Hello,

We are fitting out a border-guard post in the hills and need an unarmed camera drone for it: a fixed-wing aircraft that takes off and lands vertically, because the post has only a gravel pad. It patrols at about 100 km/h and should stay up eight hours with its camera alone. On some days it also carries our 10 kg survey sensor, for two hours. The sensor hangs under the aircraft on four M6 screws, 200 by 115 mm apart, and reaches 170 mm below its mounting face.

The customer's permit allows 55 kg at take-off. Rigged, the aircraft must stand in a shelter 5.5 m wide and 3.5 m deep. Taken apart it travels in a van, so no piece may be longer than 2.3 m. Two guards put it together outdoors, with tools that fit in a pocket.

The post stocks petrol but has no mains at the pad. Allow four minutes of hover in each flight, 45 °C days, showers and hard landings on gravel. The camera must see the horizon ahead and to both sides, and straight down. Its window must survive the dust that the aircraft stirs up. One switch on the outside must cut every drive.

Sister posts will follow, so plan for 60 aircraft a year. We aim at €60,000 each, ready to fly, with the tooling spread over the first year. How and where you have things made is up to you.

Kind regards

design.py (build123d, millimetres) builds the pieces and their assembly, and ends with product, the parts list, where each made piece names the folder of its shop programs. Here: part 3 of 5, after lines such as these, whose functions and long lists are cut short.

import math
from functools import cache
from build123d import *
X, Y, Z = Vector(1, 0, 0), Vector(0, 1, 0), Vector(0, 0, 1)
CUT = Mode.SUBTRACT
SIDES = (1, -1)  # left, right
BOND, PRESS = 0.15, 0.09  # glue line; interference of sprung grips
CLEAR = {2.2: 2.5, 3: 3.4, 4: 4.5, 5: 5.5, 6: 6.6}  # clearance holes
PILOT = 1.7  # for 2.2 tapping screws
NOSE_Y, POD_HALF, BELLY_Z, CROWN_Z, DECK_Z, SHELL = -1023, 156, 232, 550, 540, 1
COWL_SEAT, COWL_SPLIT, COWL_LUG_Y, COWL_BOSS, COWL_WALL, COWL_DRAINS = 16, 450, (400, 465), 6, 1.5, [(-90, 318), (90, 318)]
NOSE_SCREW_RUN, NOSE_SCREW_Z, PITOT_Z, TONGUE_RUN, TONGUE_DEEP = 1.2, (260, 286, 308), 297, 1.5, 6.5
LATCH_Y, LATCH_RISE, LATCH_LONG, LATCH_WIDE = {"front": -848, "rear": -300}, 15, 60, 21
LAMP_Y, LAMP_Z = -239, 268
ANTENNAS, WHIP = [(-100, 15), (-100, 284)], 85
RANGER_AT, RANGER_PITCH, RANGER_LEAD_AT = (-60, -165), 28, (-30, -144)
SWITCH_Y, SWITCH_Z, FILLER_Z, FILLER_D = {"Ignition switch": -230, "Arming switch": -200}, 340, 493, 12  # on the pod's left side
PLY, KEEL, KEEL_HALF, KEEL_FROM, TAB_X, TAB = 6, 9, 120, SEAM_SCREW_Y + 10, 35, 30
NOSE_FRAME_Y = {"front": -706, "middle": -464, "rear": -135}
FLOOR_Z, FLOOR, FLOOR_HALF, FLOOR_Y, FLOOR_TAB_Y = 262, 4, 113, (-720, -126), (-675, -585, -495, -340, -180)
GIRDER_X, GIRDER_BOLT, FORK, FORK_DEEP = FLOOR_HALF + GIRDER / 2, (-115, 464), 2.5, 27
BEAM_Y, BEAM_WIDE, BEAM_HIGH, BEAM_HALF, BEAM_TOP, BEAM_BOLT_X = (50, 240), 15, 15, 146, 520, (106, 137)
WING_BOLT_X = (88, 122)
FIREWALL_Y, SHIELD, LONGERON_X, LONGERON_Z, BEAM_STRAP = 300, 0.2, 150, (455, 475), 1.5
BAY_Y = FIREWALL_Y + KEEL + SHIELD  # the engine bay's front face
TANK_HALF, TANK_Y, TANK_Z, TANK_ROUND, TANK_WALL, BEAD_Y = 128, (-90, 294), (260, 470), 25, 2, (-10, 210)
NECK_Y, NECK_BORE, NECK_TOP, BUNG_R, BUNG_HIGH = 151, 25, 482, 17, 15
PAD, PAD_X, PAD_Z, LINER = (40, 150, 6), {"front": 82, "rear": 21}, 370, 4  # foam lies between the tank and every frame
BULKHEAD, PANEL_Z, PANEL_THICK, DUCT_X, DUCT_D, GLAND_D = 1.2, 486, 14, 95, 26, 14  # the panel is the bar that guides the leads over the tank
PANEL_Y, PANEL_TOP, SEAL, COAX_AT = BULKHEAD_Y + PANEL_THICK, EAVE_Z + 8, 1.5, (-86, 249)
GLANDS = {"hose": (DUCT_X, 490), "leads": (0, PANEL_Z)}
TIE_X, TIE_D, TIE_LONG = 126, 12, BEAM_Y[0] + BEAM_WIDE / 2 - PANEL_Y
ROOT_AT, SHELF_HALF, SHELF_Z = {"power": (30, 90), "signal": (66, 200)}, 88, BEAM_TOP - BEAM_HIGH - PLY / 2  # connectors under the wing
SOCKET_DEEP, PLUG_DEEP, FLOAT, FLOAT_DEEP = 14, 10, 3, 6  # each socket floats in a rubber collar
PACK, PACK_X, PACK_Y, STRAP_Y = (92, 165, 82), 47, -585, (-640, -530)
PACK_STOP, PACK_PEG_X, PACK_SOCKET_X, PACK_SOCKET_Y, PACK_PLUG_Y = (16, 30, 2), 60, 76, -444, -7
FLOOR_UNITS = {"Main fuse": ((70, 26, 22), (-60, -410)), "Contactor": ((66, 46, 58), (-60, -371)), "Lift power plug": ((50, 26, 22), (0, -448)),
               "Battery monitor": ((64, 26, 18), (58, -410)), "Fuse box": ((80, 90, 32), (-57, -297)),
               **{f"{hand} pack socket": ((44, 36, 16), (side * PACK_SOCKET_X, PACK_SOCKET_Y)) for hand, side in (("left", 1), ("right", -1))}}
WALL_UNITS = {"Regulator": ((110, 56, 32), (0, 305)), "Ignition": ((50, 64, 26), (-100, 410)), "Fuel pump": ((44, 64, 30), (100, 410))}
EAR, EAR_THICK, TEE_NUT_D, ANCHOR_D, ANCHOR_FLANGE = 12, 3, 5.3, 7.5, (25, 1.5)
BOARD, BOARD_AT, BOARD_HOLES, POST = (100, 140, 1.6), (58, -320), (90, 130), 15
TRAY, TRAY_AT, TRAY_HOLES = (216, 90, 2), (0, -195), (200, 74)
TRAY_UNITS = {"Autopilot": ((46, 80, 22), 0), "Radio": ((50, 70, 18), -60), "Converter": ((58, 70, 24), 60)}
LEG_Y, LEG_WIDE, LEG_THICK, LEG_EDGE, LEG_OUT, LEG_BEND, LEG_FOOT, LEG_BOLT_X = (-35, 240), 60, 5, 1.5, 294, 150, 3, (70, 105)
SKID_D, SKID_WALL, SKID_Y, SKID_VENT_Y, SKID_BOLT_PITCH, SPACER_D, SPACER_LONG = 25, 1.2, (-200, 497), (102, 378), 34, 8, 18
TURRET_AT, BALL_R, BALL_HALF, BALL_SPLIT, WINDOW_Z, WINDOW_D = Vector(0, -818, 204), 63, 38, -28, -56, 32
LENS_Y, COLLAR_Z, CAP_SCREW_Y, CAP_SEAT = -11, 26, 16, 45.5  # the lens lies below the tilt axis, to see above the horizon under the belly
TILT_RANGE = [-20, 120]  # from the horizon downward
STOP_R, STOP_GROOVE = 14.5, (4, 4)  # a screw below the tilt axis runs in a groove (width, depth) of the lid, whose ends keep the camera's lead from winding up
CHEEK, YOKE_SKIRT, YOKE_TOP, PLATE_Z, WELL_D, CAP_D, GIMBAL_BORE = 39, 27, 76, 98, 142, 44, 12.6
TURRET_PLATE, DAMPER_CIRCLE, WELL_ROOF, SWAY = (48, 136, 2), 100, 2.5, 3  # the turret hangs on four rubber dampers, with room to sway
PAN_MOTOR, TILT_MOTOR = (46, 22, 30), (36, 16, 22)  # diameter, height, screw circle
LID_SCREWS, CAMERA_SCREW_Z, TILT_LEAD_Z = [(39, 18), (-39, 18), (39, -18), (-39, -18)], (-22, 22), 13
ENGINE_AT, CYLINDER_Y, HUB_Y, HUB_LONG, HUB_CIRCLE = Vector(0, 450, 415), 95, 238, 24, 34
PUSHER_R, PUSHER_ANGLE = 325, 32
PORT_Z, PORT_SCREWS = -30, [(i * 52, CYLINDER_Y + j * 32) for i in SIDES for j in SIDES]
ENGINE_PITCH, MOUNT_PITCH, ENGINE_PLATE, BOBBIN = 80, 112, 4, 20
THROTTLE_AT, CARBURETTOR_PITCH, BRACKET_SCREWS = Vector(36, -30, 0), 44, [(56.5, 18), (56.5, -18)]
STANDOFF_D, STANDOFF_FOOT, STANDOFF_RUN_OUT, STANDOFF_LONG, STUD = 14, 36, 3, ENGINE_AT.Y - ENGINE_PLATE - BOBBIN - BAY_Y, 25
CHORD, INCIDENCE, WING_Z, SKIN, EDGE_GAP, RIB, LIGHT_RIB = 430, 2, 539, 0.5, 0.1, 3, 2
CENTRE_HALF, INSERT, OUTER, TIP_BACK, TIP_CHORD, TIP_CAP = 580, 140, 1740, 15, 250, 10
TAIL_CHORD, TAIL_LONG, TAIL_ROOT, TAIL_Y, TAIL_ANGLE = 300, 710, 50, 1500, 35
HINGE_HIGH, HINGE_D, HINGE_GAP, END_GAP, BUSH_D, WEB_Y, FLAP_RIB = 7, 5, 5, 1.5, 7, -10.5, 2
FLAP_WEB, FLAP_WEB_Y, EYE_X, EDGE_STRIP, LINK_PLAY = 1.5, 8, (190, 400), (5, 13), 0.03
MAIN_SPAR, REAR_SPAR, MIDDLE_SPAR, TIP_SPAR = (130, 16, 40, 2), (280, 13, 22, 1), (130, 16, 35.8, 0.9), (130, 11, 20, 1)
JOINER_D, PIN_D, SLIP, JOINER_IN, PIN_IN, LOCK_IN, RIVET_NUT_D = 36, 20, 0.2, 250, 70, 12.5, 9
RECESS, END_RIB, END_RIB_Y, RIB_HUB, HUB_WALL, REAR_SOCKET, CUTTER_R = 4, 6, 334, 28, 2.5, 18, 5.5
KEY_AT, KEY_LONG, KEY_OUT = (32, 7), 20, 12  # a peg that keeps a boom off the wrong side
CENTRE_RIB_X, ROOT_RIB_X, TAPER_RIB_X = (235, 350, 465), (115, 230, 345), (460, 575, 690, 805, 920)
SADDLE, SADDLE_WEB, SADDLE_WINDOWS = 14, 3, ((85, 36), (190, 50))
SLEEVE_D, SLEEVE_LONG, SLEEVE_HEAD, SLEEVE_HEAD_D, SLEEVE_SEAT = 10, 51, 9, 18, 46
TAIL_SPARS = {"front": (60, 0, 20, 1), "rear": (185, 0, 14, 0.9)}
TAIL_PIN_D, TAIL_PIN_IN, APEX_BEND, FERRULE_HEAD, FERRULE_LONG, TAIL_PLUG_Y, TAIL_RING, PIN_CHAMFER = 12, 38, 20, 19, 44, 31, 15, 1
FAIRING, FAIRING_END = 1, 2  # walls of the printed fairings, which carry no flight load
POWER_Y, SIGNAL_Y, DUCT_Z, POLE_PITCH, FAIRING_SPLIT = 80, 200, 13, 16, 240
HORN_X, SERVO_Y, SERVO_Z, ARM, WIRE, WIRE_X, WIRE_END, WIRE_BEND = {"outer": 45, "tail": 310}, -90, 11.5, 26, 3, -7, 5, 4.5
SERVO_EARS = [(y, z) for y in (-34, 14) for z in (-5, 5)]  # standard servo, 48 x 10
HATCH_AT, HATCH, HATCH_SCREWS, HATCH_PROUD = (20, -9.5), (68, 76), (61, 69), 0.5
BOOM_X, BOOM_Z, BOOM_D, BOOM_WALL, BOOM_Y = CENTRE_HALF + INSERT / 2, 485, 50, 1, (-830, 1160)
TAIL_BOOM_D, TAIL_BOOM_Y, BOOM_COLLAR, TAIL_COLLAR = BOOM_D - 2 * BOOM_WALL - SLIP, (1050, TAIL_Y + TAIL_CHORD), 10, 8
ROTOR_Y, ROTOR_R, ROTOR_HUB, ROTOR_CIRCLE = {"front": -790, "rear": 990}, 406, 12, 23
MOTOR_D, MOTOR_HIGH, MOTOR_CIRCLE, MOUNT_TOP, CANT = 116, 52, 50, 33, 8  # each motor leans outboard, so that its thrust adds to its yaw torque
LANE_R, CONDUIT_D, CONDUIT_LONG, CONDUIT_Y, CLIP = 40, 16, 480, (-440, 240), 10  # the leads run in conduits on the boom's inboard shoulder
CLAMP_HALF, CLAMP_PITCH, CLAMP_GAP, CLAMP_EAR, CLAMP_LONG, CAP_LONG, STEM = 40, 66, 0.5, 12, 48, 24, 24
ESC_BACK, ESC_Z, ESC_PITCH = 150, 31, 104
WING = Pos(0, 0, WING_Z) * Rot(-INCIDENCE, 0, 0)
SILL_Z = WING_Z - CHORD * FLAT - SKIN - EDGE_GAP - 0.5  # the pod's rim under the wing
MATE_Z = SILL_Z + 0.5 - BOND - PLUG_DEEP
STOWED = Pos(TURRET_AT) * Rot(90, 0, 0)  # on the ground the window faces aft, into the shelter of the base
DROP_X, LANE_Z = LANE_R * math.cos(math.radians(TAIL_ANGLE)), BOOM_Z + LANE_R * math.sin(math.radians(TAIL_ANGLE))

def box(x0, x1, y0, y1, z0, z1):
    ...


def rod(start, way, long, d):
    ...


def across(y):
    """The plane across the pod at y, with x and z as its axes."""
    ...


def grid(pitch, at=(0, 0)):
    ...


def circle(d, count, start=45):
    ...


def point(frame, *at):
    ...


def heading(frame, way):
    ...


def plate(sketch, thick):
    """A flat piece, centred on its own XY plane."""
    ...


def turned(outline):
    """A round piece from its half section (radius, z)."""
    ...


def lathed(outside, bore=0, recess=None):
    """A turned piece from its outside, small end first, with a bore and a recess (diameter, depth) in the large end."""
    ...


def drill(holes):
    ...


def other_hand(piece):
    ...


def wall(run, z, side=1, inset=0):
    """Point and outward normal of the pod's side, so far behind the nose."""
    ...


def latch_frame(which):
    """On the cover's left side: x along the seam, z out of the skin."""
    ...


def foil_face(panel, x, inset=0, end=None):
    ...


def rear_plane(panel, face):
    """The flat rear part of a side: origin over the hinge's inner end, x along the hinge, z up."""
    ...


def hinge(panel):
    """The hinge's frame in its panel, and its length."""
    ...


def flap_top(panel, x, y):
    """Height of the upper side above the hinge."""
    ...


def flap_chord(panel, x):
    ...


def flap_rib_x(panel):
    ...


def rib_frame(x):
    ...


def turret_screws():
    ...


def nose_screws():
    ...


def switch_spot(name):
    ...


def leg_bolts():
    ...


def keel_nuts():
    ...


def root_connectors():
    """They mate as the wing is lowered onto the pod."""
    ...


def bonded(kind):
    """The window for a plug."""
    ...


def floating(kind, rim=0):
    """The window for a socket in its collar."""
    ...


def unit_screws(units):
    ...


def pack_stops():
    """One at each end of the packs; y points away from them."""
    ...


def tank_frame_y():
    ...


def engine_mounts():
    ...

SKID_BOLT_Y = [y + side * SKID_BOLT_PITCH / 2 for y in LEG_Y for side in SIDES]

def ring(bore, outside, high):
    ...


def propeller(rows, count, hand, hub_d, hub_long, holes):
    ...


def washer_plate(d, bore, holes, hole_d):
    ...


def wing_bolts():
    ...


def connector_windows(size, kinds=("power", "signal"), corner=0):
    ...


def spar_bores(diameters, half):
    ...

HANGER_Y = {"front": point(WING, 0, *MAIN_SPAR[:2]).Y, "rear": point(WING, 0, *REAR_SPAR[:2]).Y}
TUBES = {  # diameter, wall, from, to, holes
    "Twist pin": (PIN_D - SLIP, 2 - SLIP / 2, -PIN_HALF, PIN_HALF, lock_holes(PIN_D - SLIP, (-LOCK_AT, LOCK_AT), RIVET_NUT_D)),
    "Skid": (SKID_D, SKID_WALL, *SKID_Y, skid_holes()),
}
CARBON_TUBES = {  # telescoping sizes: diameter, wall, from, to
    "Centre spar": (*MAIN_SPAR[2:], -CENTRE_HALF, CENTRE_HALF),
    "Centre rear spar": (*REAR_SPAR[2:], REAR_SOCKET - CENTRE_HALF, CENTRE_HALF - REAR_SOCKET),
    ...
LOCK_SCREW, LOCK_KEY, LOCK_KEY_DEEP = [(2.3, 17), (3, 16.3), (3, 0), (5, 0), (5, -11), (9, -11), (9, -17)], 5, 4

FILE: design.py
def make_lock_screw():
    """M6, run in by its knurl and tightened with the wing bolts' key: draws the pin of a field joint against its socket, and locks both."""
    with BuildPart() as screw:
        add(lathed(LOCK_SCREW))
        add(ring(2 * LOCK_SCREW[0][0], 8, 2), mode=CUT)
        with BuildSketch(Plane.XY.offset(LOCK_SCREW[-1][1])):
            RegularPolygon(LOCK_KEY / 2 + 0.03, 6, major_radius=False)
        extrude(amount=LOCK_KEY_DEEP, mode=CUT)
        drill([((0, 0, LOCK_SCREW[-1][1]), Z, LOCK_KEY, LOCK_KEY_DEEP + 1.5)])
    return screw.part


RIVET_NUT_TOP = 4


def make_rivet_nut():
    """As set in the twist pin's wall, about the pin's axis: sunk under the outside, and upset against the bore."""
    r, outside, bulge = (RIVET_NUT_D + PRESS) / 2, TUBES["Twist pin"][0] / 2, 5.5
    mouth, seat = -math.sqrt(outside ** 2 - r ** 2), -math.sqrt((outside - TUBES["Twist pin"][1]) ** 2 - bulge ** 2)
    return turned([(3, mouth), (r, mouth), (r, seat), (bulge, seat), (bulge, seat + 1.5), (r, seat + 1.5), (r, RIVET_NUT_TOP), (3, RIVET_NUT_TOP)])


def collar_hole(thick, d):
    return [((-LANE_R, 0, thick / 2), -Z, d, thick)]


def collar(boom_d, thick, hole):
    """One of the two flanges at which a tail boom meets its lift boom: the connector on one side, the lock screw on the other."""
    with BuildPart() as flange:
        with BuildSketch() as shape:
            Circle(boom_d / 2 + HUB_WALL)
            with Locations((-LANE_R / 2, 0)):
                SlotCenterToCenter(LANE_R, 13)
            with Locations(((LANE_R + floating("signal", 2)[1] / 2) / 2, 0)):
                RectangleRounded(LANE_R + floating("signal", 2)[1] / 2, floating("signal", 2)[0], CUTTER_R + 2)
            fillet([v for v in shape.vertices() if abs(math.hypot(v.X, v.Y) - boom_d / 2 - HUB_WALL) < 0.01], CUTTER_R)
            Circle((boom_d + SLIP) / 2, mode=CUT)
            with Locations((LANE_R, 0)):
                RectangleRounded(*floating("signal"), CUTTER_R, rotation=90, mode=CUT)
        extrude(amount=thick / 2, both=True)
        drill(collar_hole(thick, hole))
    return flange.part


def make_boom_collar():
    return collar(BOOM_D, BOOM_COLLAR, 6)


def make_tail_collar():
    return collar(TAIL_BOOM_D, TAIL_COLLAR, CLEAR[6])


# ---------------------------------------------------------------- control surfaces and their servos

def flap_skin_frame(panel, face):
    """The middle plane of a control surface's skin, in the hinge's frame."""
    return hinge(panel)[0].inverse() * rear_plane(panel, face)[0].offset(-face * SKIN / 2).location


def flap_skin(panel, face):
    near, far, back = END_GAP, hinge(panel)[1] - END_GAP, flap_skin_frame(panel, face).inverse()
    corners = [(near, 1), (far, 1), (far, flap_chord(panel, far)), (near, flap_chord(panel, near))]
    with BuildSketch() as sheet:
        Polygon(*[tuple(point(back, x, y, flap_top(panel, x, y) if face > 0 else -HINGE_HIGH))[:2] for x, y in corners], align=None)
        if face < 0:
            with Locations((HORN_X[panel], 0)):
                Rectangle(FLAP_RIB + 0.4, 48, mode=CUT)
    return plate(sheet.sketch, SKIN)


def flap_rib(panel, x, horn=False):
    low, end = SKIN + 0.1 - HINGE_HIGH, flap_chord(panel, x) - 14
    with BuildSketch() as rib:
        Polygon((0, low), (end, low), *[(y, flap_top(panel, x + 1, y) - SKIN - 0.13) for y in (end, 0)], align=None)
        Circle(5.2)
        if horn:
            Polygon((6, low + 1), (6, low - 3), (-3, 2 - ARM), (3, -2 - ARM), (23, low - 3), (23, low + 1), align=None)
            with Locations((0, -ARM)):
                Circle(4)
                Circle((WIRE + LINK_PLAY) / 2, mode=CUT)
        Circle(HINGE_D / 2 + 0.1, mode=CUT)
        with Locations((FLAP_WEB_Y, 0)):
            Rectangle(FLAP_WEB + 0.3, 20, align=(Align.CENTER, Align.MIN), mode=CUT)
    return plate(rib.sketch, FLAP_RIB)


def flap_web(panel):
    """Slots over the ribs; with the edge strip it closes the control surface to a torsion box."""
    low, ends = SKIN + 0.1 - HINGE_HIGH, (END_GAP, hinge(panel)[1] - END_GAP)
    with BuildSketch() as web:
        Polygon(*[(x, low) for x in ends], *[(x, flap_top(panel, x, FLAP_WEB_Y + FLAP_WEB / 2) - SKIN - 0.13) for x in reversed(ends)], align=None)
        with Locations(*[(x, 0.2) for x in (*flap_rib_x(panel), HORN_X[panel])]):
            Rectangle(FLAP_RIB + 0.3, 10, align=(Align.CENTER, Align.MAX), mode=CUT)
    return plate(web.sketch, FLAP_WEB)


def edge_frame(panel):
    """On the lower skin at the middle of the trailing edge, with x along it; and the strip's length."""
    a, b = (Vector(x, flap_chord(panel, x), SKIN + 0.05 - HINGE_HIGH) for x in (END_GAP + 1, hinge(panel)[1] - END_GAP - 1))
    return Plane((a + b) / 2, x_dir=b - a).location, math.floor((b - a).length)


def edge_section(panel):
    tops = [(-s, round(flap_top(panel, at.X, at.Y) - SKIN - 0.08 - at.Z, 2)) for s in EDGE_STRIP for at in [point(edge_frame(panel)[0], 0, -s, 0)]]
    return [(-EDGE_STRIP[1], 0), (-EDGE_STRIP[0], 0), *tops]


def edge_strip(panel):
    with BuildPart() as strip:
        with BuildSketch(Plane.YZ):
            Polygon(*edge_section(panel), align=None)
        extrude(amount=edge_frame(panel)[1] / 2, both=True)
    return strip.part


def make_aileron_edge_strip():
    return edge_strip("outer")


def make_ruddervator_edge_strip():
    return edge_strip("tail")


def make_aileron_web():
    return flap_web("outer")


def make_ruddervator_web():
    return flap_web("tail")


def make_aileron_upper_skin():
    return flap_skin("outer", 1)


def make_aileron_lower_skin():
    return flap_skin("outer", -1)


def make_ruddervator_upper_skin():
    return flap_skin("tail", 1)


def make_ruddervator_lower_skin():
    return flap_skin("tail", -1)


def make_aileron_rib_1():
    return flap_rib("outer", flap_rib_x("outer")[0])


def make_aileron_rib_2():
    return flap_rib("outer", flap_rib_x("outer")[1])


def make_aileron_rib_3():
    return flap_rib("outer", flap_rib_x("outer")[2])


def make_aileron_rib_4():
    return flap_rib("outer", flap_rib_x("outer")[3])


def make_ruddervator_rib():
    return flap_rib("tail", 0)


def make_aileron_horn():
    return flap_rib("outer", HORN_X["outer"], horn=True)


def make_ruddervator_horn():
    return flap_rib("tail", HORN_X["tail"], horn=True)


def hinge_rod(panel):
    with BuildPart() as pin:
        add(rod((-6, 0, 0), X, hinge(panel)[1] + 12, HINGE_D))
    return pin.part


def make_aileron_rod():
    return hinge_rod("outer")


def make_ruddervator_rod():
    return hinge_rod("tail")


HINGE_BUSH, BUSH_BORE = [(BUSH_D / 2 - 0.3, 5), (BUSH_D / 2, 4.7), (BUSH_D / 2, 0), (5, 0), (5, -1.6)], HINGE_D + 0.05


def make_hinge_bush():
    return lathed(HINGE_BUSH, BUSH_BORE)


EYE_BORE = [((-2.5, 0, 0), X, BUSH_BORE, 6)]


def make_hinge_eye():
    """Stands on the web, and carries the hinge rod between its bushes."""
    foot = WEB_Y + RIB / 2 + BOND
    with BuildPart() as eye:
        add([box(-12, 12, foot, foot + 2, -5, 5), box(-2.5, 2.5, foot, 0, -4, 4), rod((-2.5, 0, 0), X, 5, 9)])
        drill(EYE_BORE)
    return eye.part


@cache
def make_servo_hatch():
    with BuildPart() as hatch:
        with BuildSketch(Plane.XY.offset(-HATCH_PROUD)):
            with Locations(HATCH_AT):
                RectangleRounded(*HATCH, 3.5)
        extrude(amount=SKIN + HATCH_PROUD)
        add(box(6, 44, -38.5, 18.5, 0, SERVO_Z - 10))
        add([box(15.5, 25.5, *ends, 0, SERVO_Z + 9) for ends in ((-38.5, -30.5), (10.5, 18.5))])  # a standard servo's pocket, 41 long
        with BuildSketch():
            SlotOverall(28, 5, rotation=90)
            with Locations(*grid(HATCH_SCREWS, HATCH_AT)):
                Circle(CLEAR[2.2] / 2)
        extrude(amount=2, both=True, mode=CUT)
        drill([((15.5, y, SERVO_Z + z), X, PILOT, 11) for y, z in SERVO_EARS])
    return hatch.part


def make_mirrored_servo_hatch():
    return other_hand(make_servo_hatch())


def make_hatch_frame():
    with BuildPart() as frame:
        with BuildSketch():
            RectangleRounded(HATCH[0] + 13, HATCH[1] + 13, 6)
            RectangleRounded(HATCH[0] - 12, HATCH[1] - 14, 3, mode=CUT)
        extrude(amount=3)
        add([rod((x, y, 0), Z, 6.5, 5.5) for x, y in grid(HATCH_SCREWS)])
        drill([((x, y, 0), Z, PILOT, 7) for x, y in grid(HATCH_SCREWS)])
    return frame.part


def make_servo():
    with BuildPart() as servo:
        add(box(6, 43, -30, 10, -10, 10))
        fillet(servo.edges().filter_by(Axis.X), 1.5)
        add(box(13, 15.5, -37, 17, -9, 9))
        drill([((6, 0, 0), X, 6.1, 10), *(((13, y, z), X, CLEAR[2.2], 3) for y, z in SERVO_EARS)])
    return servo.part


def make_servo_shaft():
    with BuildPart() as shaft:
        add(rod((0.5, 0, 0), X, 15.4, 6))  # 25-tooth spline, drawn round
        drill([((0.5, 0, 0), X, 3, 8)])
    return shaft.part


def make_servo_arm():
    with BuildPart() as arm:
        with BuildSketch(Plane.YZ):
            with Locations((0, -ARM / 2)):
                SlotCenterToCenter(ARM, 8, rotation=90)
        extrude(amount=1, both=True)
        add(rod((-1, 0, 0), X, 5, 11))
        drill([((4, 0, 0), -X, 6, 3.5)])
        drill([((-1, 0, 0), X, CLEAR[3], 3), ((-1, 0, -ARM), X, WIRE + LINK_PLAY, 3)])
    return arm.part


def pushrod_corners():
    ends = [(0, SERVO_Z - ARM), (-SERVO_Y, HINGE_HIGH - ARM)]
    return [Vector(WIRE_END, *ends[0]), Vector(WIRE_X, *ends[0]), Vector(WIRE_X, *ends[1]), Vector(WIRE_END, *ends[1])]


PUSHROD_LONG = math.hypot(SERVO_Y, SERVO_Z - HINGE_HIGH)


def make_pushrod():
    with BuildPart() as pushrod:
        with BuildLine():
            FilletPolyline((WIRE_END, 0), (WIRE_X, 0), (WIRE_X, PUSHROD_LONG), (WIRE_END, PUSHROD_LONG), radius=WIRE_BEND)
        with BuildSketch(Plane.YZ.offset(WIRE_END)):
            Circle(WIRE / 2)
        sweep()
    return pushrod.part


# ---------------------------------------------------------------- booms, lift drives and tail fittings

@cache
def boom_fairing():
    """The short wing section that carries a boom."""
    half, level = INSERT / 2, WING.inverse()
    with BuildPart() as fairing:
        extrude(foil_face("insert", 0), amount=half, both=True)
        with BuildPart(mode=CUT):
            extrude(foil_face("insert", 0, FAIRING, CHORD - 15), amount=half - FAIRING_END, both=True)
            add(box(-half, half, FAIRING_SPLIT - FAIRING, FAIRING_SPLIT + FAIRING, -30, 60), mode=CUT)
        extrude(connector_windows(bonded), amount=half, both=True, mode=CUT)
        add([rod((side * half, *KEY_AT), X * -side, KEY_LONG - KEY_OUT + 2, 9) for side in SIDES])
        drill([((side * half, *KEY_AT), X * -side, 4.2, KEY_LONG - KEY_OUT) for side in SIDES])
        add(spar_bores((JOINER_D - SLIP, PIN_D - SLIP), half), mode=CUT)
        for end, long in (("front", CLAMP_LONG), ("rear", CAP_LONG)):
            add(box(-STEM / 2 - 1, STEM / 2 + 1, HANGER_Y[end] - long / 2 - 0.5, HANGER_Y[end] + long / 2 + 0.5, BOOM_Z, SILL_Z + 8).moved(level), mode=CUT)
        add([rod((side * DROP_X, y, -30), Z, 32, 20) for side in SIDES for y in (POWER_Y, SIGNAL_Y)], mode=CUT)  # the outboard pair drains it
    return fairing.part


def make_front_fairing():
    with BuildPart() as fairing:
        add(boom_fairing())
        split(bisect_by=across(FAIRING_SPLIT), keep=Keep.TOP)
    return fairing.part


def make_rear_fairing():
    with BuildPart() as fairing:
        add(boom_fairing())
        split(bisect_by=across(FAIRING_SPLIT), keep=Keep.BOTTOM)
    return fairing.part


def cradle(outline):
    """Half a boom clamp: the right side of its outline above the ear, mirrored; the boom runs along z."""
    right = [(CLAMP_HALF, CLAMP_GAP), (CLAMP_HALF, CLAMP_EAR), *outline]
    with BuildSketch() as shape:
        Polygon(*right, *[(-x, y) for x, y in reversed(right)], align=None)
        hollow = [b for a, b, c in zip(right, right[1:], right[2:]) if (b[0] - a[0]) * (c[1] - b[1]) < (b[1] - a[1]) * (c[0] - b[0])]
        fillet([v for v in shape.vertices() if any(math.dist((abs(v.X), v.Y), p) < 0.01 for p in hollow)], 6.5)
        Circle(BOOM_D / 2, mode=CUT)
    return shape.sketch


def clamp_holes(d):
    return [((side * CLAMP_PITCH / 2, CLAMP_GAP, 0), Y, d, CLAMP_EAR + 1) for side in SIDES]


SHOULDER = (26, CLAMP_EAR)
HANGERS = {"front": (point(WING, 0, *MAIN_SPAR[:2]).Z - BOOM_Z, JOINER_D, CLAMP_LONG), "rear": (point(WING, 0, *REAR_SPAR[:2]).Z - BOOM_Z, PIN_D, CAP_LONG)}  # rise, bore, length


def hanger_outline(end):
    rise, bore, _ = HANGERS[end]
    return cradle([SHOULDER, (19, 24), (STEM / 2, 29), (STEM / 2, round(rise + bore / 2 + 3.5))])


def hanger(end):
    rise, bore, long = HANGERS[end]
    with BuildPart() as fitting:
        extrude(hanger_outline(end), amount=long / 2, both=True)
        drill([*clamp_holes(5), ((STEM / 2, rise, 0), -X, bore, STEM + 1)])
    return fitting.part


def make_front_hanger():
    return hanger("front")


def make_rear_hanger():
    return hanger("rear")


CAP_TOP = 29


def cap_outline():
    return cradle([SHOULDER, (19, 22), (7, CAP_TOP)])


def make_boom_cap():
    with BuildPart() as cap:
        extrude(cap_outline(), amount=CAP_LONG / 2, both=True)
        drill(clamp_holes(CLEAR[5]))
    return cap.part


def mount_outline():
    return cradle([(23.5, CLAMP_EAR + 4), (23.5, MOUNT_TOP)])


MOUNT_SEAT = MOUNT_TOP - 6


def make_motor_mount():
    with BuildPart() as mount:
        extrude(mount_outline(), amount=CLAMP_LONG / 2, both=True)
        drill([(at, way, d, depth + 4) for at, way, d, depth in clamp_holes(5)])
        drill([((u, 0, v), Y, CLEAR[4], MOUNT_TOP + 1) for u, v in circle(MOTOR_CIRCLE, 4)])
        drill([((u, 0, v), Y, 8, MOUNT_SEAT) for u, v in circle(MOTOR_CIRCLE, 4)])
    return mount.part


def make_lift_stator():
    with BuildPart() as stator:
        add(turned([(0, 0), (34, 0), (MOTOR_D / 2 - 4, 6), (MOTOR_D / 2 - 4, 12), (MOTOR_D / 2 - 7, 12), (MOTOR_D / 2 - 7, 40), (16, 40), (16, 42.9), (7.55, 42.9), (7.55, 10), (0, 10)]))
        drill([((u, v, 0), Z, 4, 8) for u, v in circle(MOTOR_CIRCLE, 4)])
    return stator.part


def make_lift_bell():
    r = MOTOR_D / 2
    with BuildPart() as bell:
        add(turned([(0, 11), (7.5, 11), (7.5, 43), (r - 6, 43), (r - 6, 13), (r, 13), (r, 44), (r - 4, 47), (22, MOTOR_HIGH), (5, MOTOR_HIGH), (5, MOTOR_HIGH + 5), (4, MOTOR_HIGH + 6), (0, MOTOR_HIGH + 6)]))
        drill([((u, v, MOTOR_HIGH), -Z, 22, 10) for u, v in circle(74, 8)])
        drill([((u, v, MOTOR_HIGH), -Z, 4, 8) for u, v in circle(ROTOR_CIRCLE, 4)])
    return bell.part


def make_lift_rotor(hand):
    rows = [(15, 24, 8, 0), (45, 30, 8, 10), (85, 56, 8, 20), (135, 74, 7, 18), (200, 70, 6, 13), (270, 58, 4.5, 10), (340, 43, 3.2, 8), (388, 29, 2.2, 7), (ROTOR_R, 12, 1.4, 6)]
    return propeller(rows, 2, hand, 44, ROTOR_HUB, [(0, 0, 10.1), *((u, v, CLEAR[4]) for u, v in circle(ROTOR_CIRCLE, 4))])


def make_rotor_plate():
    return washer_plate(36, 6, circle(ROTOR_CIRCLE, 4), CLEAR[4])


def make_controller_cradle():
    with BuildPart() as cradle_:
        add(box(-18, 18, -ESC_PITCH / 2 - 5, ESC_PITCH / 2 + 5, 18, ESC_Z))
        add(box(-14, 14, -ESC_PITCH / 2 + 6, ESC_PITCH / 2 - 6, 0, ESC_Z), mode=CUT)
        add(rod((0, -70, 0), Y, 140, BOOM_D + 0.2), mode=CUT)
        drill([((x, y, ESC_Z), -Z, PILOT, 6.5) for x, y in grid((26, ESC_PITCH))])
    return cradle_.part


def make_lift_controller():
    with BuildPart() as controller:
        add(box(-22, 22, -46, 46, 0, 20))
        add(box(-18, 18, -ESC_PITCH / 2 - 4, ESC_PITCH / 2 + 4, 0, 2))
        add([box(x - 1.5, x + 1.5, -46, 46, 15, 20) for x in range(-18, 19, 6)], mode=CUT)
        drill([((x, y, 2), -Z, CLEAR[2.2], 3) for x, y in grid((26, ESC_PITCH))])
    return controller.part


def make_conduit_clip():
    with BuildSketch() as clip:
        with Locations((LANE_R, 0)):
            Circle(CONDUIT_D / 2 + 1.6)
            Rectangle(LANE_R / 2, 14, align=(Align.MAX, Align.CENTER))
            Circle(CONDUIT_D / 2 + 0.1, mode=CUT)
        Circle(BOOM_D / 2 + 0.1, mode=CUT)
    return plate(clip.sketch, CLIP)


def boom_end(name):
    d, wall_ = CARBON_TUBES[name][:2]
    bore = d / 2 - wall_ - 0.1
    with BuildPart() as nose:
        with BuildSketch(Plane.XZ):
            Ellipse(d / 2, 45)
            Ellipse(bore - 1.2, 43.5, mode=CUT)
            Rectangle(50, 50, align=Align.MIN, mode=Mode.INTERSECT)
            Polygon((bore - 1.2, 0), (bore - 1.2, -12), (bore - 0.4, -12), (bore, -11.5), (bore, 0), align=None)
        revolve(axis=Axis.Z)
    return nose.part


def make_boom_nose():
    return boom_end("Lift boom")


def make_tail_cone():
    return boom_end("Tail boom")


TAIL = Pos(-BOOM_X, TAIL_Y, BOOM_Z) * Rot(0, -TAIL_ANGLE, 0)  # the right foot; x climbs to the apex
APEX = Pos(0, TAIL_Y, BOOM_Z + BOOM_X * math.tan(math.radians(TAIL_ANGLE)))
APEX_HALF = BOOM_X / math.cos(math.radians(TAIL_ANGLE)) - TAIL_ROOT - TAIL_LONG
RING_ARM, TAIL_PIN_FROM, FERRULE_BORE = TAIL_ROOT - FAIRING_END - 0.1, 25, TAIL_PIN_D + 0.1
RING_SOCKET = [((RING_ARM, 0, 0), -X, FERRULE_BORE, RING_ARM - 20)]
FERRULE = [(8.4, FERRULE_LONG), (8.9, FERRULE_LONG - 0.5), (8.9, FERRULE_HEAD), (10, FERRULE_HEAD), (10, 0)]
FERRULE_HOLE = [((10, 0, LOCK_IN), -X, CLEAR[6], 21)]
TAIL_PIN = [(TAIL_PIN_D / 2 - PIN_CHAMFER, TAIL_ROOT + TAIL_PIN_IN), (TAIL_PIN_D / 2, TAIL_ROOT + TAIL_PIN_IN - PIN_CHAMFER), (TAIL_PIN_D / 2, TAIL_PIN_FROM)]
TAIL_PIN_HOLE = [((TAIL_PIN_D / 2, 0, TAIL_ROOT + LOCK_IN), -X, 6, TAIL_PIN_D)]


def tail_ring_outline(grow=0):
    r = TAIL_BOOM_D / 2 + HUB_WALL + grow
    with BuildSketch() as shape:
        Circle(r)
        Rectangle(RING_ARM, TAIL_RING + 2 * grow, align=(Align.MIN, Align.CENTER))
        fillet([v for v in shape.vertices() if abs(math.hypot(v.X, v.Y) - r) < 0.01], CUTTER_R - grow)
    return shape.sketch


def make_tail_ring():
    """Bonded round the tail boom; its arm holds a pin that the tail panel slides onto."""
    with BuildPart() as fitting:
        extrude(tail_ring_outline(), amount=TAIL_RING / 2, both=True)
        Hole((TAIL_BOOM_D + SLIP) / 2)
        drill(RING_SOCKET)
    return fitting.part


def make_tail_pin():
    with BuildPart() as pin:
        add(lathed(TAIL_PIN))
        drill(TAIL_PIN_HOLE)
    return pin.part


def make_tail_ferrule():
    """Lines each end of a tail spar: takes the pin and its lock screw."""
    with BuildPart() as ferrule:
        add(lathed(FERRULE, FERRULE_BORE))
        drill(FERRULE_HOLE)
    return ferrule.part


def apex_leg(side):
    return Vector(side * math.cos(math.radians(TAIL_ANGLE)), 0, -math.sin(math.radians(TAIL_ANGLE)))


def apex_holes():
    outs = [(apex_leg(side), apex_leg(side).cross(Y) * side) for side in SIDES]
    return [(way * (APEX_HALF + LOCK_IN) + out * TAIL_PIN_D / 2, -out, 6, TAIL_PIN_D) for way, out in outs]


def make_apex_joiner():
    """A bent pin; a tail panel slides onto each of its legs."""
    ends = [apex_leg(side) * (APEX_HALF + TAIL_PIN_IN) for side in SIDES]
    with BuildPart() as joiner:
        with BuildLine():
            FilletPolyline(ends[0], (0, 0, 0), ends[1], radius=APEX_BEND)
        with BuildSketch(Plane(ends[0], x_dir=Y, z_dir=apex_leg(1))):
            Circle(TAIL_PIN_D / 2)
        sweep()
        chamfer([face.edge() for face in joiner.faces().filter_by(GeomType.PLANE)], PIN_CHAMFER)
        drill(apex_holes())
    return joiner.part


def tail_fairing(long):
    """A thin stub of the tail's aerofoil behind x = 0, where its end wall meets a panel and passes the two pins."""
    with BuildPart() as fairing:
        extrude(foil_face("tail", 0), amount=long, dir=-X)
        extrude(foil_face("tail", -FAIRING_END, FAIRING, TAIL_CHORD - 15), amount=long, dir=-X, mode=CUT)
        drill([((0, y, z), -X, TAIL_PIN_D + SLIP, FAIRING_END + 1) for y, z, _, _ in TAIL_SPARS.values()])
    return fairing.part


def make_tail_foot():
    """Fairs a tail panel into its boom, and holds the plug for the panel's servo."""
    stub, rings = tail_fairing(TAIL_ROOT - 5), plate(tail_ring_outline(0.3), TAIL_RING + 0.6)
    with BuildPart() as foot:
        add(stub.moved(Pos(TAIL_ROOT, 0, 0)))
        add(rod((0, -1, 0), Y, TAIL_CHORD + 2, TAIL_BOOM_D + SLIP), mode=CUT)
        add([rings.moved(across(y).location) for y, *_ in TAIL_SPARS.values()], mode=CUT)
        with BuildSketch(Plane.YZ.offset(TAIL_ROOT)):
            with Locations((TAIL_PLUG_Y, 0)):
                Rectangle(*bonded("signal"))
        extrude(amount=-FAIRING_END, mode=CUT)
        drill([((TAIL_ROOT - 2 * PLUG_DEEP, 0, 0), Y, 7, 5)])
    return foot.part


@cache
def make_apex_fairing():
    """The right half; the two are bonded together over the joiners."""
    stub = tail_fairing(2 * APEX_HALF)
    with BuildPart() as fairing:
        add(stub.moved(APEX.inverse() * TAIL * Pos(TAIL_ROOT + TAIL_LONG, 0, 0) * Rot(0, 180, 0)))
        split(bisect_by=Plane.YZ, keep=Keep.BOTTOM)
    return fairing.part


def make_mirrored_apex_fairing():
    return other_hand(make_apex_fairing())


# ---------------------------------------------------------------- standard parts

def make_screw(standard, d, long):
    """ISO 4762 cap, ISO 7380 button or pan-head tapping screw."""
    head, high, key = {"ISO4762": ({4: 7, 5: 8.5, 6: 10}.get(d), d, d - 1), "ISO7380": (min(1.9 * d, 10.5), 0.55 * d, 0.65 * d), "TAPPING": (4.2, 1.8, 1.4)}[standard]
    crown = [(head / 2, 0.9 * high), (0.45 * head, high)] if standard == "ISO4762" else [(head / 2, 0.2 * high), (0.42 * head, 0.6 * high), (0.25 * head, high)]
    tip = [(0.2, -long), (d / 2, 0.8 * d - long)] if standard == "TAPPING" else [(0.38 * d, -long), (d / 2, 0.12 * d - long)]
    with BuildPart() as screw:
        add(turned([(0, -long), *tip, (d / 2, 0), (head / 2, 0), *crown, (0, high)]))
        with BuildSketch(Plane.XY.offset(high)):
            RegularPolygon(key / 2, 6, major_radius=False)
        extrude(amount=-0.55 * high, mode=CUT)
    return screw.part


def make_nut(d, flats, high, collar=0):
    with BuildPart() as nut:
        with BuildSketch():
            RegularPolygon(flats / 2, 6, major_radius=False)
        extrude(amount=high)
        if collar:
            add(rod((0, 0, high), Z, collar, flats - 1))
        drill([((0, 0, 0), Z, d, high + collar)])
    return nut.part


# ---------------------------------------------------------------- places, joins and order of assembly

PLACES, BODIES, JOINS, JOINTS, LOOPS, DRIVES = {}, {"airframe": []}, [], [], [], []
SPANWISE = Rot(0, 0, -90)  # lays a tube along x
SIDE_NAME = {1: "left", -1: "right"}


def fit(piece, at=Location(), to=(), how="glue", body=None):
    """Places a copy, joins it to others and gives its name."""
    PLACES.setdefault(piece, []).append(at)
    copy = f"{piece}-{len(PLACES[piece])}"
    JOINS.extend([copy, other, how] for other in ([to] if isinstance(to, str) else to))
    if body:
        BODIES.setdefault(body, []).append(copy)
    return copy


def facing(at, out, x=None):
    return Plane(at, x_dir=x, z_dir=out).location


def flip(v, side):
    return Vector(side * v.X, v.Y, v.Z)


def hand(at, side, even="x"):
    """The same place on the other side, for a piece that is even (or mirrored) along that axis of its own."""
    if side > 0:
        return at
    return facing(flip(at.position, -1), flip(heading(at, Z), -1) * (-1 if even == "z" else 1), flip(heading(at, X), -1) * (-1 if even == "x" else 1))


def put(copies, way=None, travel=80):
    step = {"put": [copies] if isinstance(copies, str) else list(copies)}
    return [step if way is None else step | {"from": way, "travel": travel}]


def aside(name, steps, way, travel):
    return [{"group": name, "steps": steps}, *put("@" + name, way, travel)]


def screws(piece, spots, body=None):
    """One step for each direction that the screws come from."""
    rows = {}
    for at, out in spots:
        rows.setdefault(tuple(round(c, 4) for c in out), []).append(fit(piece, facing(at, out), body=body))
    return [step for way, copies in rows.items() for step in put(copies, way, FASTENERS[piece][2] + 10)]


def washered(piece, spots, out):
    """M6 screws whose heads would sink into plywood or nylon."""
    return put([fit("Washer M6", facing(at, out)) for at in spots], out, 20) + screws(piece, [(Vector(at) + out * 1.6, out) for at in spots])


def socket_steps(kind, at, holder, sunk=RECESS):
    """A socket, bonded into its rubber collar."""
    collar, out = fit(f"{kind.title()} collar", at * Pos(0, 0, -sunk - FLOAT_DEEP / 2), holder), heading(at, Z)
    return put(collar, out, 30) + put(fit(f"{kind.title()} socket", at, collar), out, 30)


def insert_steps(spots, holder, boss=COWL_BOSS):
    """Set hot from inside"""
    return [step for at, out in spots for step in put(fit("Insert M3", facing(at - out * (boss - 4), out), holder, "press"), -out, 12)]


def handed(piece, side):
    return piece if side > 0 else f"Mirrored {piece.lower()}"


def joint(name, at, axis, on="airframe", travel=None):
    JOINTS.append({"name": name, "type": "hinge", "on": on, "moves": name, "at": at, "axis": axis} | ({"range": travel} if travel else {}))


def drive(name, by, rated, peak, speed):
    DRIVES.append({"joint": name, "by": by, "rated": rated, "peak": peak, "speed": speed, "brake": False})

def gear_steps(keel):
    steps = put([fit("Tee nut M6", facing((*at, BELLY_Z + SHELL + KEEL), -Z), keel, "press") for at in keel_nuts()], Z, 300)
    steps += put([fit("Leg", Pos(0, y, 0)) for y in LEG_Y], -Z)
    steps += screws("Screw M6x20", [((*at, BELLY_Z - LEG_THICK), -Z) for at in leg_bolts()])
    steps += put([fit(piece, facing((*at, BELLY_Z), -Z)) for piece, at in zip(("Telemetry antenna", "Video antenna"), ANTENNAS)], -Z, 40)
    for side in SIDES:
        axis = Pos(side * (LEG_OUT + SKID_D / 2), 0, SKID_D / 2) * Rot(0, 90 - 90 * side, 0)
        skid, seat = fit("Skid", axis), LEG_OUT + SKID_D / 2 - math.sqrt((SKID_D / 2 - SKID_WALL) ** 2 - (SPACER_D / 2) ** 2)
        steps += put(skid, X * side) + put([fit("Skid spacer", facing((side * seat, y, SKID_D / 2), X * side)) for y in SKID_BOLT_Y], X * side, 40)
        steps += screws("Screw M5x35", [((side * (seat + SPACER_LONG), y, SKID_D / 2), X * side) for y in SKID_BOLT_Y])
        steps += put([fit("Nut M5", facing((side * (LEG_OUT - LEG_THICK), y, SKID_D / 2), X * -side)) for y in SKID_BOLT_Y], X * -side, 30)
        for y, out in zip(SKID_Y, (-Y, Y)):
            steps += put(fit("Skid plug", axis * facing((0, y, 0), out), skid), out, 30)
    return steps


def pad_steps(end, holder):
    y, out = (TANK_Y[0] - PAD[2] / 2, Y) if end == "front" else (TANK_Y[1] + PAD[2] / 2, -Y)
    return put([fit("Tank pad", Pos(side * PAD_X[end], 0, PAD_Z) * across(y).location, holder) for side in SIDES], out)


def firewall_steps(firewall):
    middle = (FIREWALL_Y + BAY_Y) / 2
    steps = put(firewall) + put(fit("Fire shield", across(BAY_Y - SHIELD / 2).location, firewall), Y)
    steps += put([fit(piece, facing((x, FIREWALL_Y, z), Y), firewall, "press") for piece, spots in (("Tee nut", unit_screws(WALL_UNITS)), ("Tee nut M6", engine_mounts())) for x, z in spots], -Y)
    steps += put([fit("Stud", facing((x, FIREWALL_Y - ANCHOR_FLANGE[1], z), -Y)) for x, z in engine_mounts()], -Y)
    steps += put([fit("Engine standoff", facing((x, BAY_Y, z), Y, X)) for x, z in engine_mounts()], Y)
    grommets = [("Duct grommet", (-DUCT_X, PANEL_Z)), *(("Firewall grommet", at) for at in GLANDS.values())]
    steps += put([fit(piece, facing((x, middle, z), Y), firewall, "press") for piece, (x, z) in grommets], Y)  # buttoned in
    steps += put([fit("Engine damper", facing((x, BAY_Y + STANDOFF_LONG, z), Y)) for x, z in engine_mounts()], Y)
    steps += put([fit(name, facing((at[0], BAY_Y, at[1]), Y, X)) for name, (_, at) in WALL_UNITS.items()], Y, 180)
    return steps + screws("Screw M4x14", [((x, BAY_Y + EAR_THICK, z), Y) for x, z in unit_screws(WALL_UNITS)]) + pad_steps("rear", firewall)


def cage_steps(skin_, keel):
    """Tank, its two frames, the wing beams and the firewall."""
    tank, frames, lined = fit("Fuel tank"), [], []
    steps = put(tank) + put(fit("Tank bung", Pos(0, NECK_Y, NECK_TOP), tank, "press"), Z)  # swelled by its own draw screw
    for y in tank_frame_y():
        frames.append(fit("Tank frame", across(y).location, [skin_, keel]))
        straps = [fit("Beam strap", hand(across(y + (PLY + BEAM_STRAP) / 2).location, side, "z"), frames[-1]) for side in SIDES]
        lined.append(put(frames[-1]) + put(fit("Tank liner", across(y).location, frames[-1]), Y, 20) + put(straps, Y))
    shelf, (front, rear) = fit("Socket shelf", Pos(0, 0, SHELF_Z), frames), (y + PLY / 2 + BEAM_STRAP for y in tank_frame_y())
    steps += aside("front tank frame", lined[0], -Y, 220) + put(shelf, Y) + aside("rear tank frame", lined[1], Y, 80)
    for kind, at in root_connectors():
        steps += socket_steps(kind, Pos(0, 0, MATE_Z) * at, shelf, MATE_Z - SHELF_Z - PLY / 2)
    steps += put([fit("Nose tie", facing((side * TIE_X, PANEL_Y, PANEL_Z), Y)) for side in SIDES], -Y)
    steps += screws("Screw M6x20", [((side * TIE_X, y, PANEL_Z), Y) for side in SIDES for y in (front, rear)])
    for piece, back in (("Washer M6", 0), ("Nut M6", 1.6)):
        steps += put([fit(piece, facing((side * TIE_X, rear - BEAM_STRAP - PLY - back, PANEL_Z), -Y)) for side in SIDES], -Y, 30)
    steps += put([fit("Wing beam", Pos(0, y, BEAM_TOP - BEAM_HIGH / 2)) for y in BEAM_Y], Z)
    steps += screws("Screw M5x20", [((side * x, y, BEAM_TOP - BEAM_HIGH / 2), Y) for y in (front, rear) for side in SIDES for x in BEAM_BOLT_X])
    firewall = fit("Firewall", across(FIREWALL_Y + KEEL / 2).location, [skin_, keel])
    steps += aside("firewall", firewall_steps(firewall), Y, 80)
    for side in SIDES:
        steps += put(fit("Longeron", rib_frame(side * LONGERON_X), [*frames, firewall]), X * side)
    return steps


def floor_steps(frames, seam_frame):
    floor, under, top = fit("Equipment floor", Pos(0, 0, FLOOR_Z - FLOOR / 2), frames), FLOOR_Z - FLOOR, FLOOR_Z + POST
    board, tray = grid(BOARD_HOLES, BOARD_AT), grid(TRAY_HOLES, TRAY_AT)
    steps = put(floor) + put([*(fit("Pack socket" if name.endswith("pack socket") else name, Pos(*at, FLOOR_Z)) for name, (_, at) in FLOOR_UNITS.items()),
                              *(fit("Post", Pos(*at, FLOOR_Z)) for at in board), *(fit("Tray damper", Pos(*at, FLOOR_Z)) for at in tray), *(fit("Pack stop", at, floor) for at in pack_stops())], Z)
    steps += put([fit("Tee nut", Pos(*at, under), floor, "press") for at in unit_screws(FLOOR_UNITS)], -Z)
    steps += screws("Screw M4x8", [((*at, FLOOR_Z + EAR_THICK), Z) for at in unit_screws(FLOOR_UNITS)])
    steps += screws("Screw M3x10", [((*at, under), -Z) for at in board]) + screws("Screw M3x8", [((*at, under), -Z) for at in tray])
    shelf = fit("Avionics tray", Pos(*TRAY_AT, top + TRAY[2] / 2))
    steps += put([fit("Distribution board", Pos(*BOARD_AT, top)), shelf], Z)
    for piece, spots, size in (("Screw M3x8", board, BOARD), ("Screw M3x6", tray, TRAY)):
        steps += screws(piece, [((*at, top + size[2]), Z) for at in spots])
    # The glue under these units is reclosable mounting tape
    steps += put([fit(name, Pos(x, TRAY_AT[1], top + TRAY[2]), shelf) for name, (_, x) in TRAY_UNITS.items()], Z)
    for side in SIDES:
        steps += put(fit("Nose girder", rib_frame(side * GIRDER_X), [floor, *frames, seam_frame]), X * side)
    return steps


def pack_steps():
    """The packs go in last: without its booms and tail the pod would be nose-heavy."""
    packs = [fit("Lift pack", Pos(side * PACK_X, PACK_Y, FLOOR_Z)) for side in SIDES]
    straps = [fit("Pack strap", Pos(0, y, FLOOR_Z), ["Equipment floor-1", *packs], "tie") for y in STRAP_Y]
    plugs = [fit("Pack plug", Pos(lid_of(f"{name} pack socket", 0, PACK_PLUG_Y)), f"Pack socket-{k}", "press") for k, name in enumerate(SIDE_NAME.values(), 1)]  # held by their sprung contacts
    return put(packs, Z, 300) + [{"put": straps, "in_place": "tied"}] + put(plugs, Z, 300)


def turret_steps(tub):
    at, seat, roof = Pos(TURRET_AT), CHEEK - TILT_MOTOR[1], PLATE_Z - POST
    ball, lid, motor = fit("Camera ball", STOWED, body="tilt"), fit("Ball lid", STOWED, body="tilt"), at * facing((CHEEK, 0, 0), -X, Y)
    tilt = [fit("Tilt stator", motor, body="pan"), fit("Tilt rotor", motor, body="tilt")]
    inside = put(ball) + put(fit("Window", STOWED * Pos(0, LENS_Y, WINDOW_Z), ball, body="tilt"), Y) + put(tilt, X)
    inside += screws("Screw M3x8", [(TURRET_AT + (seat - 4, u, v), -X) for u, v in circle(TILT_MOTOR[2], 4)], "tilt")
    yoke, race = fit("Turret yoke", at, body="pan"), at * facing((-BALL_HALF, 0, 0), X)
    axle = fit("Tilt axle", at * facing((-CHEEK - 6, 0, 0), X), body="pan")
    cover = put(lid) + put([fit("Bearing outer ring", race, lid, body="tilt"), fit("Bearing inner ring", race, axle, body="pan")], -X)
    cover += put(fit("Camera", STOWED, body="tilt"), X) + screws("Screw M3x8", [(point(STOWED, -21, 0, z), -X) for z in CAMERA_SCREW_Z], "tilt")
    inside += aside("camera", cover, -X, 90) + screws("Tapping screw", [(point(STOWED, BALL_SPLIT - 2, y, z), -X) for y, z in LID_SCREWS], "tilt")
    motor = at * facing((0, 0, PLATE_Z), -Z, X)
    pan = [fit("Pan stator", motor), fit("Pan rotor", motor, body="pan")]
    stop = TURRET_AT + (-CHEEK - 4, 0, -STOP_R)
    head = put(yoke) + put(fit("Insert M3", facing(stop, -X), yoke, "press", "pan"), -X, 30)
    head += put(pan, Z) + screws("Screw M3x8", [(TURRET_AT + (u, v, YOKE_TOP - 4), -Z) for u, v in circle(PAN_MOTOR[2], 4)], "pan")
    head += aside("ball", inside, -Z, 140) + aside("axle", put(axle) + put(fit("Axle grommet", PLACES["Tilt axle"][0], axle, "press", "pan"), -X), -X, 80)
    head += put(fit("Tilt pilot", at * facing((CHEEK + 6, 0, 0), -X), body="pan"), X) + screws("Screw M3x8", [(TURRET_AT + (CHEEK + 4, u, v), X) for u, v in circle(TILT_MOTOR[2], 4)], "pan")
    head += screws("Screw M3x8", [(stop, -X)], "pan")  # the tilt stop
    for side in SIDES:
        head += put(fit("Cheek cap", at * facing((0, 0, 0), X * side, Y), body="pan"), X * side)
        head += screws("Tapping screw", [(TURRET_AT + (side * CAP_SEAT, s * CAP_SCREW_Y, 0), X * side) for s in SIDES], "pan")
    joint("pan", TURRET_AT, Z)
    joint("tilt", TURRET_AT, -X, "pan", TILT_RANGE)
    drive("pan", pan, 0.15, 0.3, 90)
    drive("tilt", tilt, 0.06, 0.12, 90)
    dampers, top, carrier = circle(DAMPER_CIRCLE, 4), PLATE_Z + TURRET_PLATE[2], fit("Turret plate", at * Pos(0, 0, PLATE_Z + TURRET_PLATE[2] / 2))
    steps = put([fit("Turret damper", at * Pos(u, v, roof)) for u, v in dampers], Z, 200) + screws("Screw M3x6", [(TURRET_AT + (u, v, roof - WELL_ROOF), -Z) for u, v in dampers])
    steps += put(carrier, Z, 200) + screws("Screw M3x6", [(TURRET_AT + (u, v, top), Z) for u, v in dampers])
    # The glue under these units is mounting tape
    steps += put([fit(piece, at * Pos(0, y, top), carrier) for piece, y in (("Slip ring", 0), ("Satellite receiver", -48), ("Gimbal controller", 46))], Z, 200)
    steps += aside("turret", head, -Z, 130) + screws("Screw M3x6", [(TURRET_AT + (u, v, top), Z) for u, v in circle(PAN_MOTOR[2], 4)])
    return steps + put(fit("Turret base", to=tub), -Z)


def nose_steps(seam_frame):
    tub = fit("Nose tub", to=seam_frame)
    frames = [fit(f"{which.title()} nose frame", across(y).location, tub) for which, y in NOSE_FRAME_Y.items()]
    block, well = fit("Nose block"), fit("Turret frame")
    steps = put(tub) + put(block, Y, 100) + screws("Tapping screw", nose_screws()) + put(fit("Air data probe", Pos(wall(0, PITOT_Z)[0]), block), Y, 100)
    steps += put([*frames, well], Z, 300) + screws("Tapping screw", turret_screws())
    for which in LATCH_Y:
        for side in SIDES:
            keeper, frame = fit(f"{which.title()} keeper {SIDE_NAME[side]}", to=tub), hand(latch_frame(which).location, side)
            steps += put(keeper, heading(frame, -Z), 30) + put(fit("Insert M4", frame * Pos(0, 0, -8), keeper, "press"), heading(frame, -Z), 30)  # set hot
    lamp = wall(LAMP_Y - NOSE_Y, LAMP_Z, -1)
    steps += put(fit("Lamp", facing(*lamp), tub), lamp[1], 30)
    steps += put(fit("Rangefinder", facing((*RANGER_AT, BELLY_Z), -Z, X)), -Z)
    steps += screws("Screw M3x8", [((RANGER_AT[0] + side * RANGER_PITCH / 2, RANGER_AT[1], BELLY_Z + SHELL), Z) for side in SIDES])
    for name in SWITCH_Y:
        at, out = switch_spot(name)
        switch = facing(at, out, out.cross(Y))
        steps += put(fit(name, switch), -out, 40) + put(fit("Switch nut", switch), out)
    return steps + turret_steps(tub) + aside("floor", floor_steps(frames, seam_frame), Z, 300)


def engine_steps():
    at = Pos(ENGINE_AT)
    servo = at * Pos(THROTTLE_AT)
    engine, carburettor = [fit("Engine", at), fit("Crankshaft", at, body="pusher")], [fit("Carburettor", at), fit("Throttle shaft", servo, body="throttle")]
    steps = put(fit("Engine plate", at * across(-ENGINE_PLATE / 2).location)) + put(engine, Y) + put(carburettor, -Y)
    steps += screws("Screw M4x12", [(ENGINE_AT + (0, -3, side * CARBURETTOR_PITCH / 2), -Y) for side in SIDES])
    steps += screws("Screw M6x12", [(ENGINE_AT + (u, -ENGINE_PLATE, v), -Y) for u, v in grid((ENGINE_PITCH, ENGINE_PITCH))])
    motor = [fit("Servo", servo), fit("Servo shaft", servo, body="throttle")]
    throttle = put(fit("Throttle bracket", servo)) + put(motor, -X) + screws("Servo screw", [(point(servo, 13, y, z), -X) for y, z in SERVO_EARS])
    throttle += put(fit("Throttle coupler", servo, [motor[1], carburettor[1]], "press", "throttle"), -X)  # spline and flat
    steps += aside("throttle servo", throttle, X, 80) + screws("Screw M3x8", [(ENGINE_AT + (x, -ENGINE_PLATE - 4, z), -Y) for x, z in BRACKET_SCREWS])
    steps = aside("engine", steps, Y, 260) + screws("Screw M6x12", [(ENGINE_AT + (u, 0, v), Y) for u, v in grid((MOUNT_PITCH, MOUNT_PITCH))])
    steps += put(fit("Silencer", at), -Z) + screws("Screw M4x12", [(ENGINE_AT + (x, y, PORT_Z - 3), -Z) for x, y in PORT_SCREWS])
    hub = at * facing((0, HUB_Y, 0), Y, X.rotate(Axis.Y, -PUSHER_ANGLE))
    steps += put(fit("Pusher propeller", hub * Pos(0, 0, HUB_LONG / 2) * Rot(180, 0, 0), body="pusher"), Y) + put(fit("Pusher plate", hub * Pos(0, 0, HUB_LONG + 1.5), body="pusher"), Y)
    joint("pusher", ENGINE_AT + Y * 160, -Y)
    joint("throttle", servo.position, X, travel=[0, 80])
    drive("pusher", engine, 9, 11, 7000 * 6)
    drive("throttle", motor, 2, 4, 350)
    return steps + screws("Screw M5x35", [(point(hub, u, v, HUB_LONG + 3), Y) for u, v in circle(HUB_CIRCLE, 6, 0)], "pusher")


def connector_frame(x, kind, out):
    return facing((x, POWER_Y if kind == "power" else SIGNAL_Y, DUCT_Z), X * out, Y * out)


def centre_wing_steps():
    up, spars = heading(WING, Z), [fit(name, WING * Pos(0, *spar[:2]) * SPANWISE) for name, spar in (("Centre spar", MAIN_SPAR), ("Centre rear spar", REAR_SPAR))]
    ribs, saddles = [fit("Wing rib", WING * rib_frame(0), spars)], {}
    steps = put(ribs[0]) + put(spars, X, 700)
    for side in SIDES:
        for x, piece, held in zip(WING_BOLT_X, ("Saddle arm", "Saddle rib"), (spars[0], spars)):
            saddles[side * x] = fit(piece, WING * Pos(side * x - SADDLE / 2, 0, 0), held)
        row = [*(saddles[side * x] for x in WING_BOLT_X), *(fit("Wing rib", WING * rib_frame(side * x), spars) for x in CENTRE_RIB_X),
               fit(handed("End rib", -side), WING * Pos(side * CENTRE_HALF, 0, 0), spars)]
        steps += [step for rib in row for step in put(rib, X * side, CENTRE_HALF)]
        for kind in ROOT_AT:
            steps += socket_steps(kind, WING * connector_frame(side * CENTRE_HALF, kind, side), row[-1])
        ribs += row
    lower = fit("Centre lower skin", WING, ribs)
    steps += put(lower, -up) + put(fit("Centre upper skin", WING, [lower, *ribs]), up) + put(fit("Plug plate", to=lower), -Z)
    steps += put([fit(f"{kind.title()} plug", Pos(0, 0, MATE_Z) * at, "Plug plate-1") for kind, at in root_connectors()], -Z)
    return steps + put([fit("Wing sleeve", facing((x, y, BEAM_TOP + SLEEVE_LONG), -Z), saddles[x]) for x, y in wing_bolts()], Z)


def flap_steps(name, panel, frame, side, inner_rib, outer_rib):
    """A control surface, hung between two hinge ribs and in two eyes."""
    axis, long, kind = frame * hinge(panel)[0], hinge(panel)[1], "Aileron" if panel == "outer" else "Ruddervator"
    along, up = flip(heading(axis, X), side), flip(heading(axis, Z), side)
    pin = fit(f"{kind} rod", hand(axis, side, "z"), body=name)
    places = [(HORN_X[panel], f"{kind} horn"), *((x, f"Aileron rib {k + 1}" if panel == "outer" else "Ruddervator rib") for k, x in enumerate(flap_rib_x(panel)))]
    ribs = [fit(piece, hand(axis * rib_frame(x), side, "z"), pin, body=name) for x, piece in sorted(places)]
    eyes = [(x, fit("Hinge eye", hand(axis * Pos(x, 0, 0), side))) for x in EYE_X]
    flap = put(pin) + [step for _, piece in sorted([*zip(sorted(x for x, _ in places), ribs), *eyes]) for step in put(piece, along, long + 30)]
    ribs.append(fit(f"{kind} web", hand(axis * across(FLAP_WEB_Y).location, side, "z"), ribs, body=name))
    flap += put(ribs[-1], up)
    strip = fit(f"{kind} edge strip", hand(axis * edge_frame(panel)[0], side), body=name)
    lower, upper = (fit(f"{kind} {piece} skin", hand(axis * flap_skin_frame(panel, face), side, "z"), [*ribs, strip], body=name) for face, piece in ((-1, "lower"), (1, "upper")))
    flap += put(lower, flip(heading(axis, Y), side), 100) + put(strip, up) + put(upper, up)
    bushes = [fit("Hinge bush", hand(axis * facing((x, 0, 0), X * out), side), rib) for x, out, rib in ((-0.3, -1, inner_rib), (long + 0.3, 1, outer_rib))]
    joint(name, flip(point(axis, long / 2, 0, 0), side), along * side)
    return put(bushes[0], along, 30) + aside(name, flap, along, 30) + put(bushes[1], along, 30)
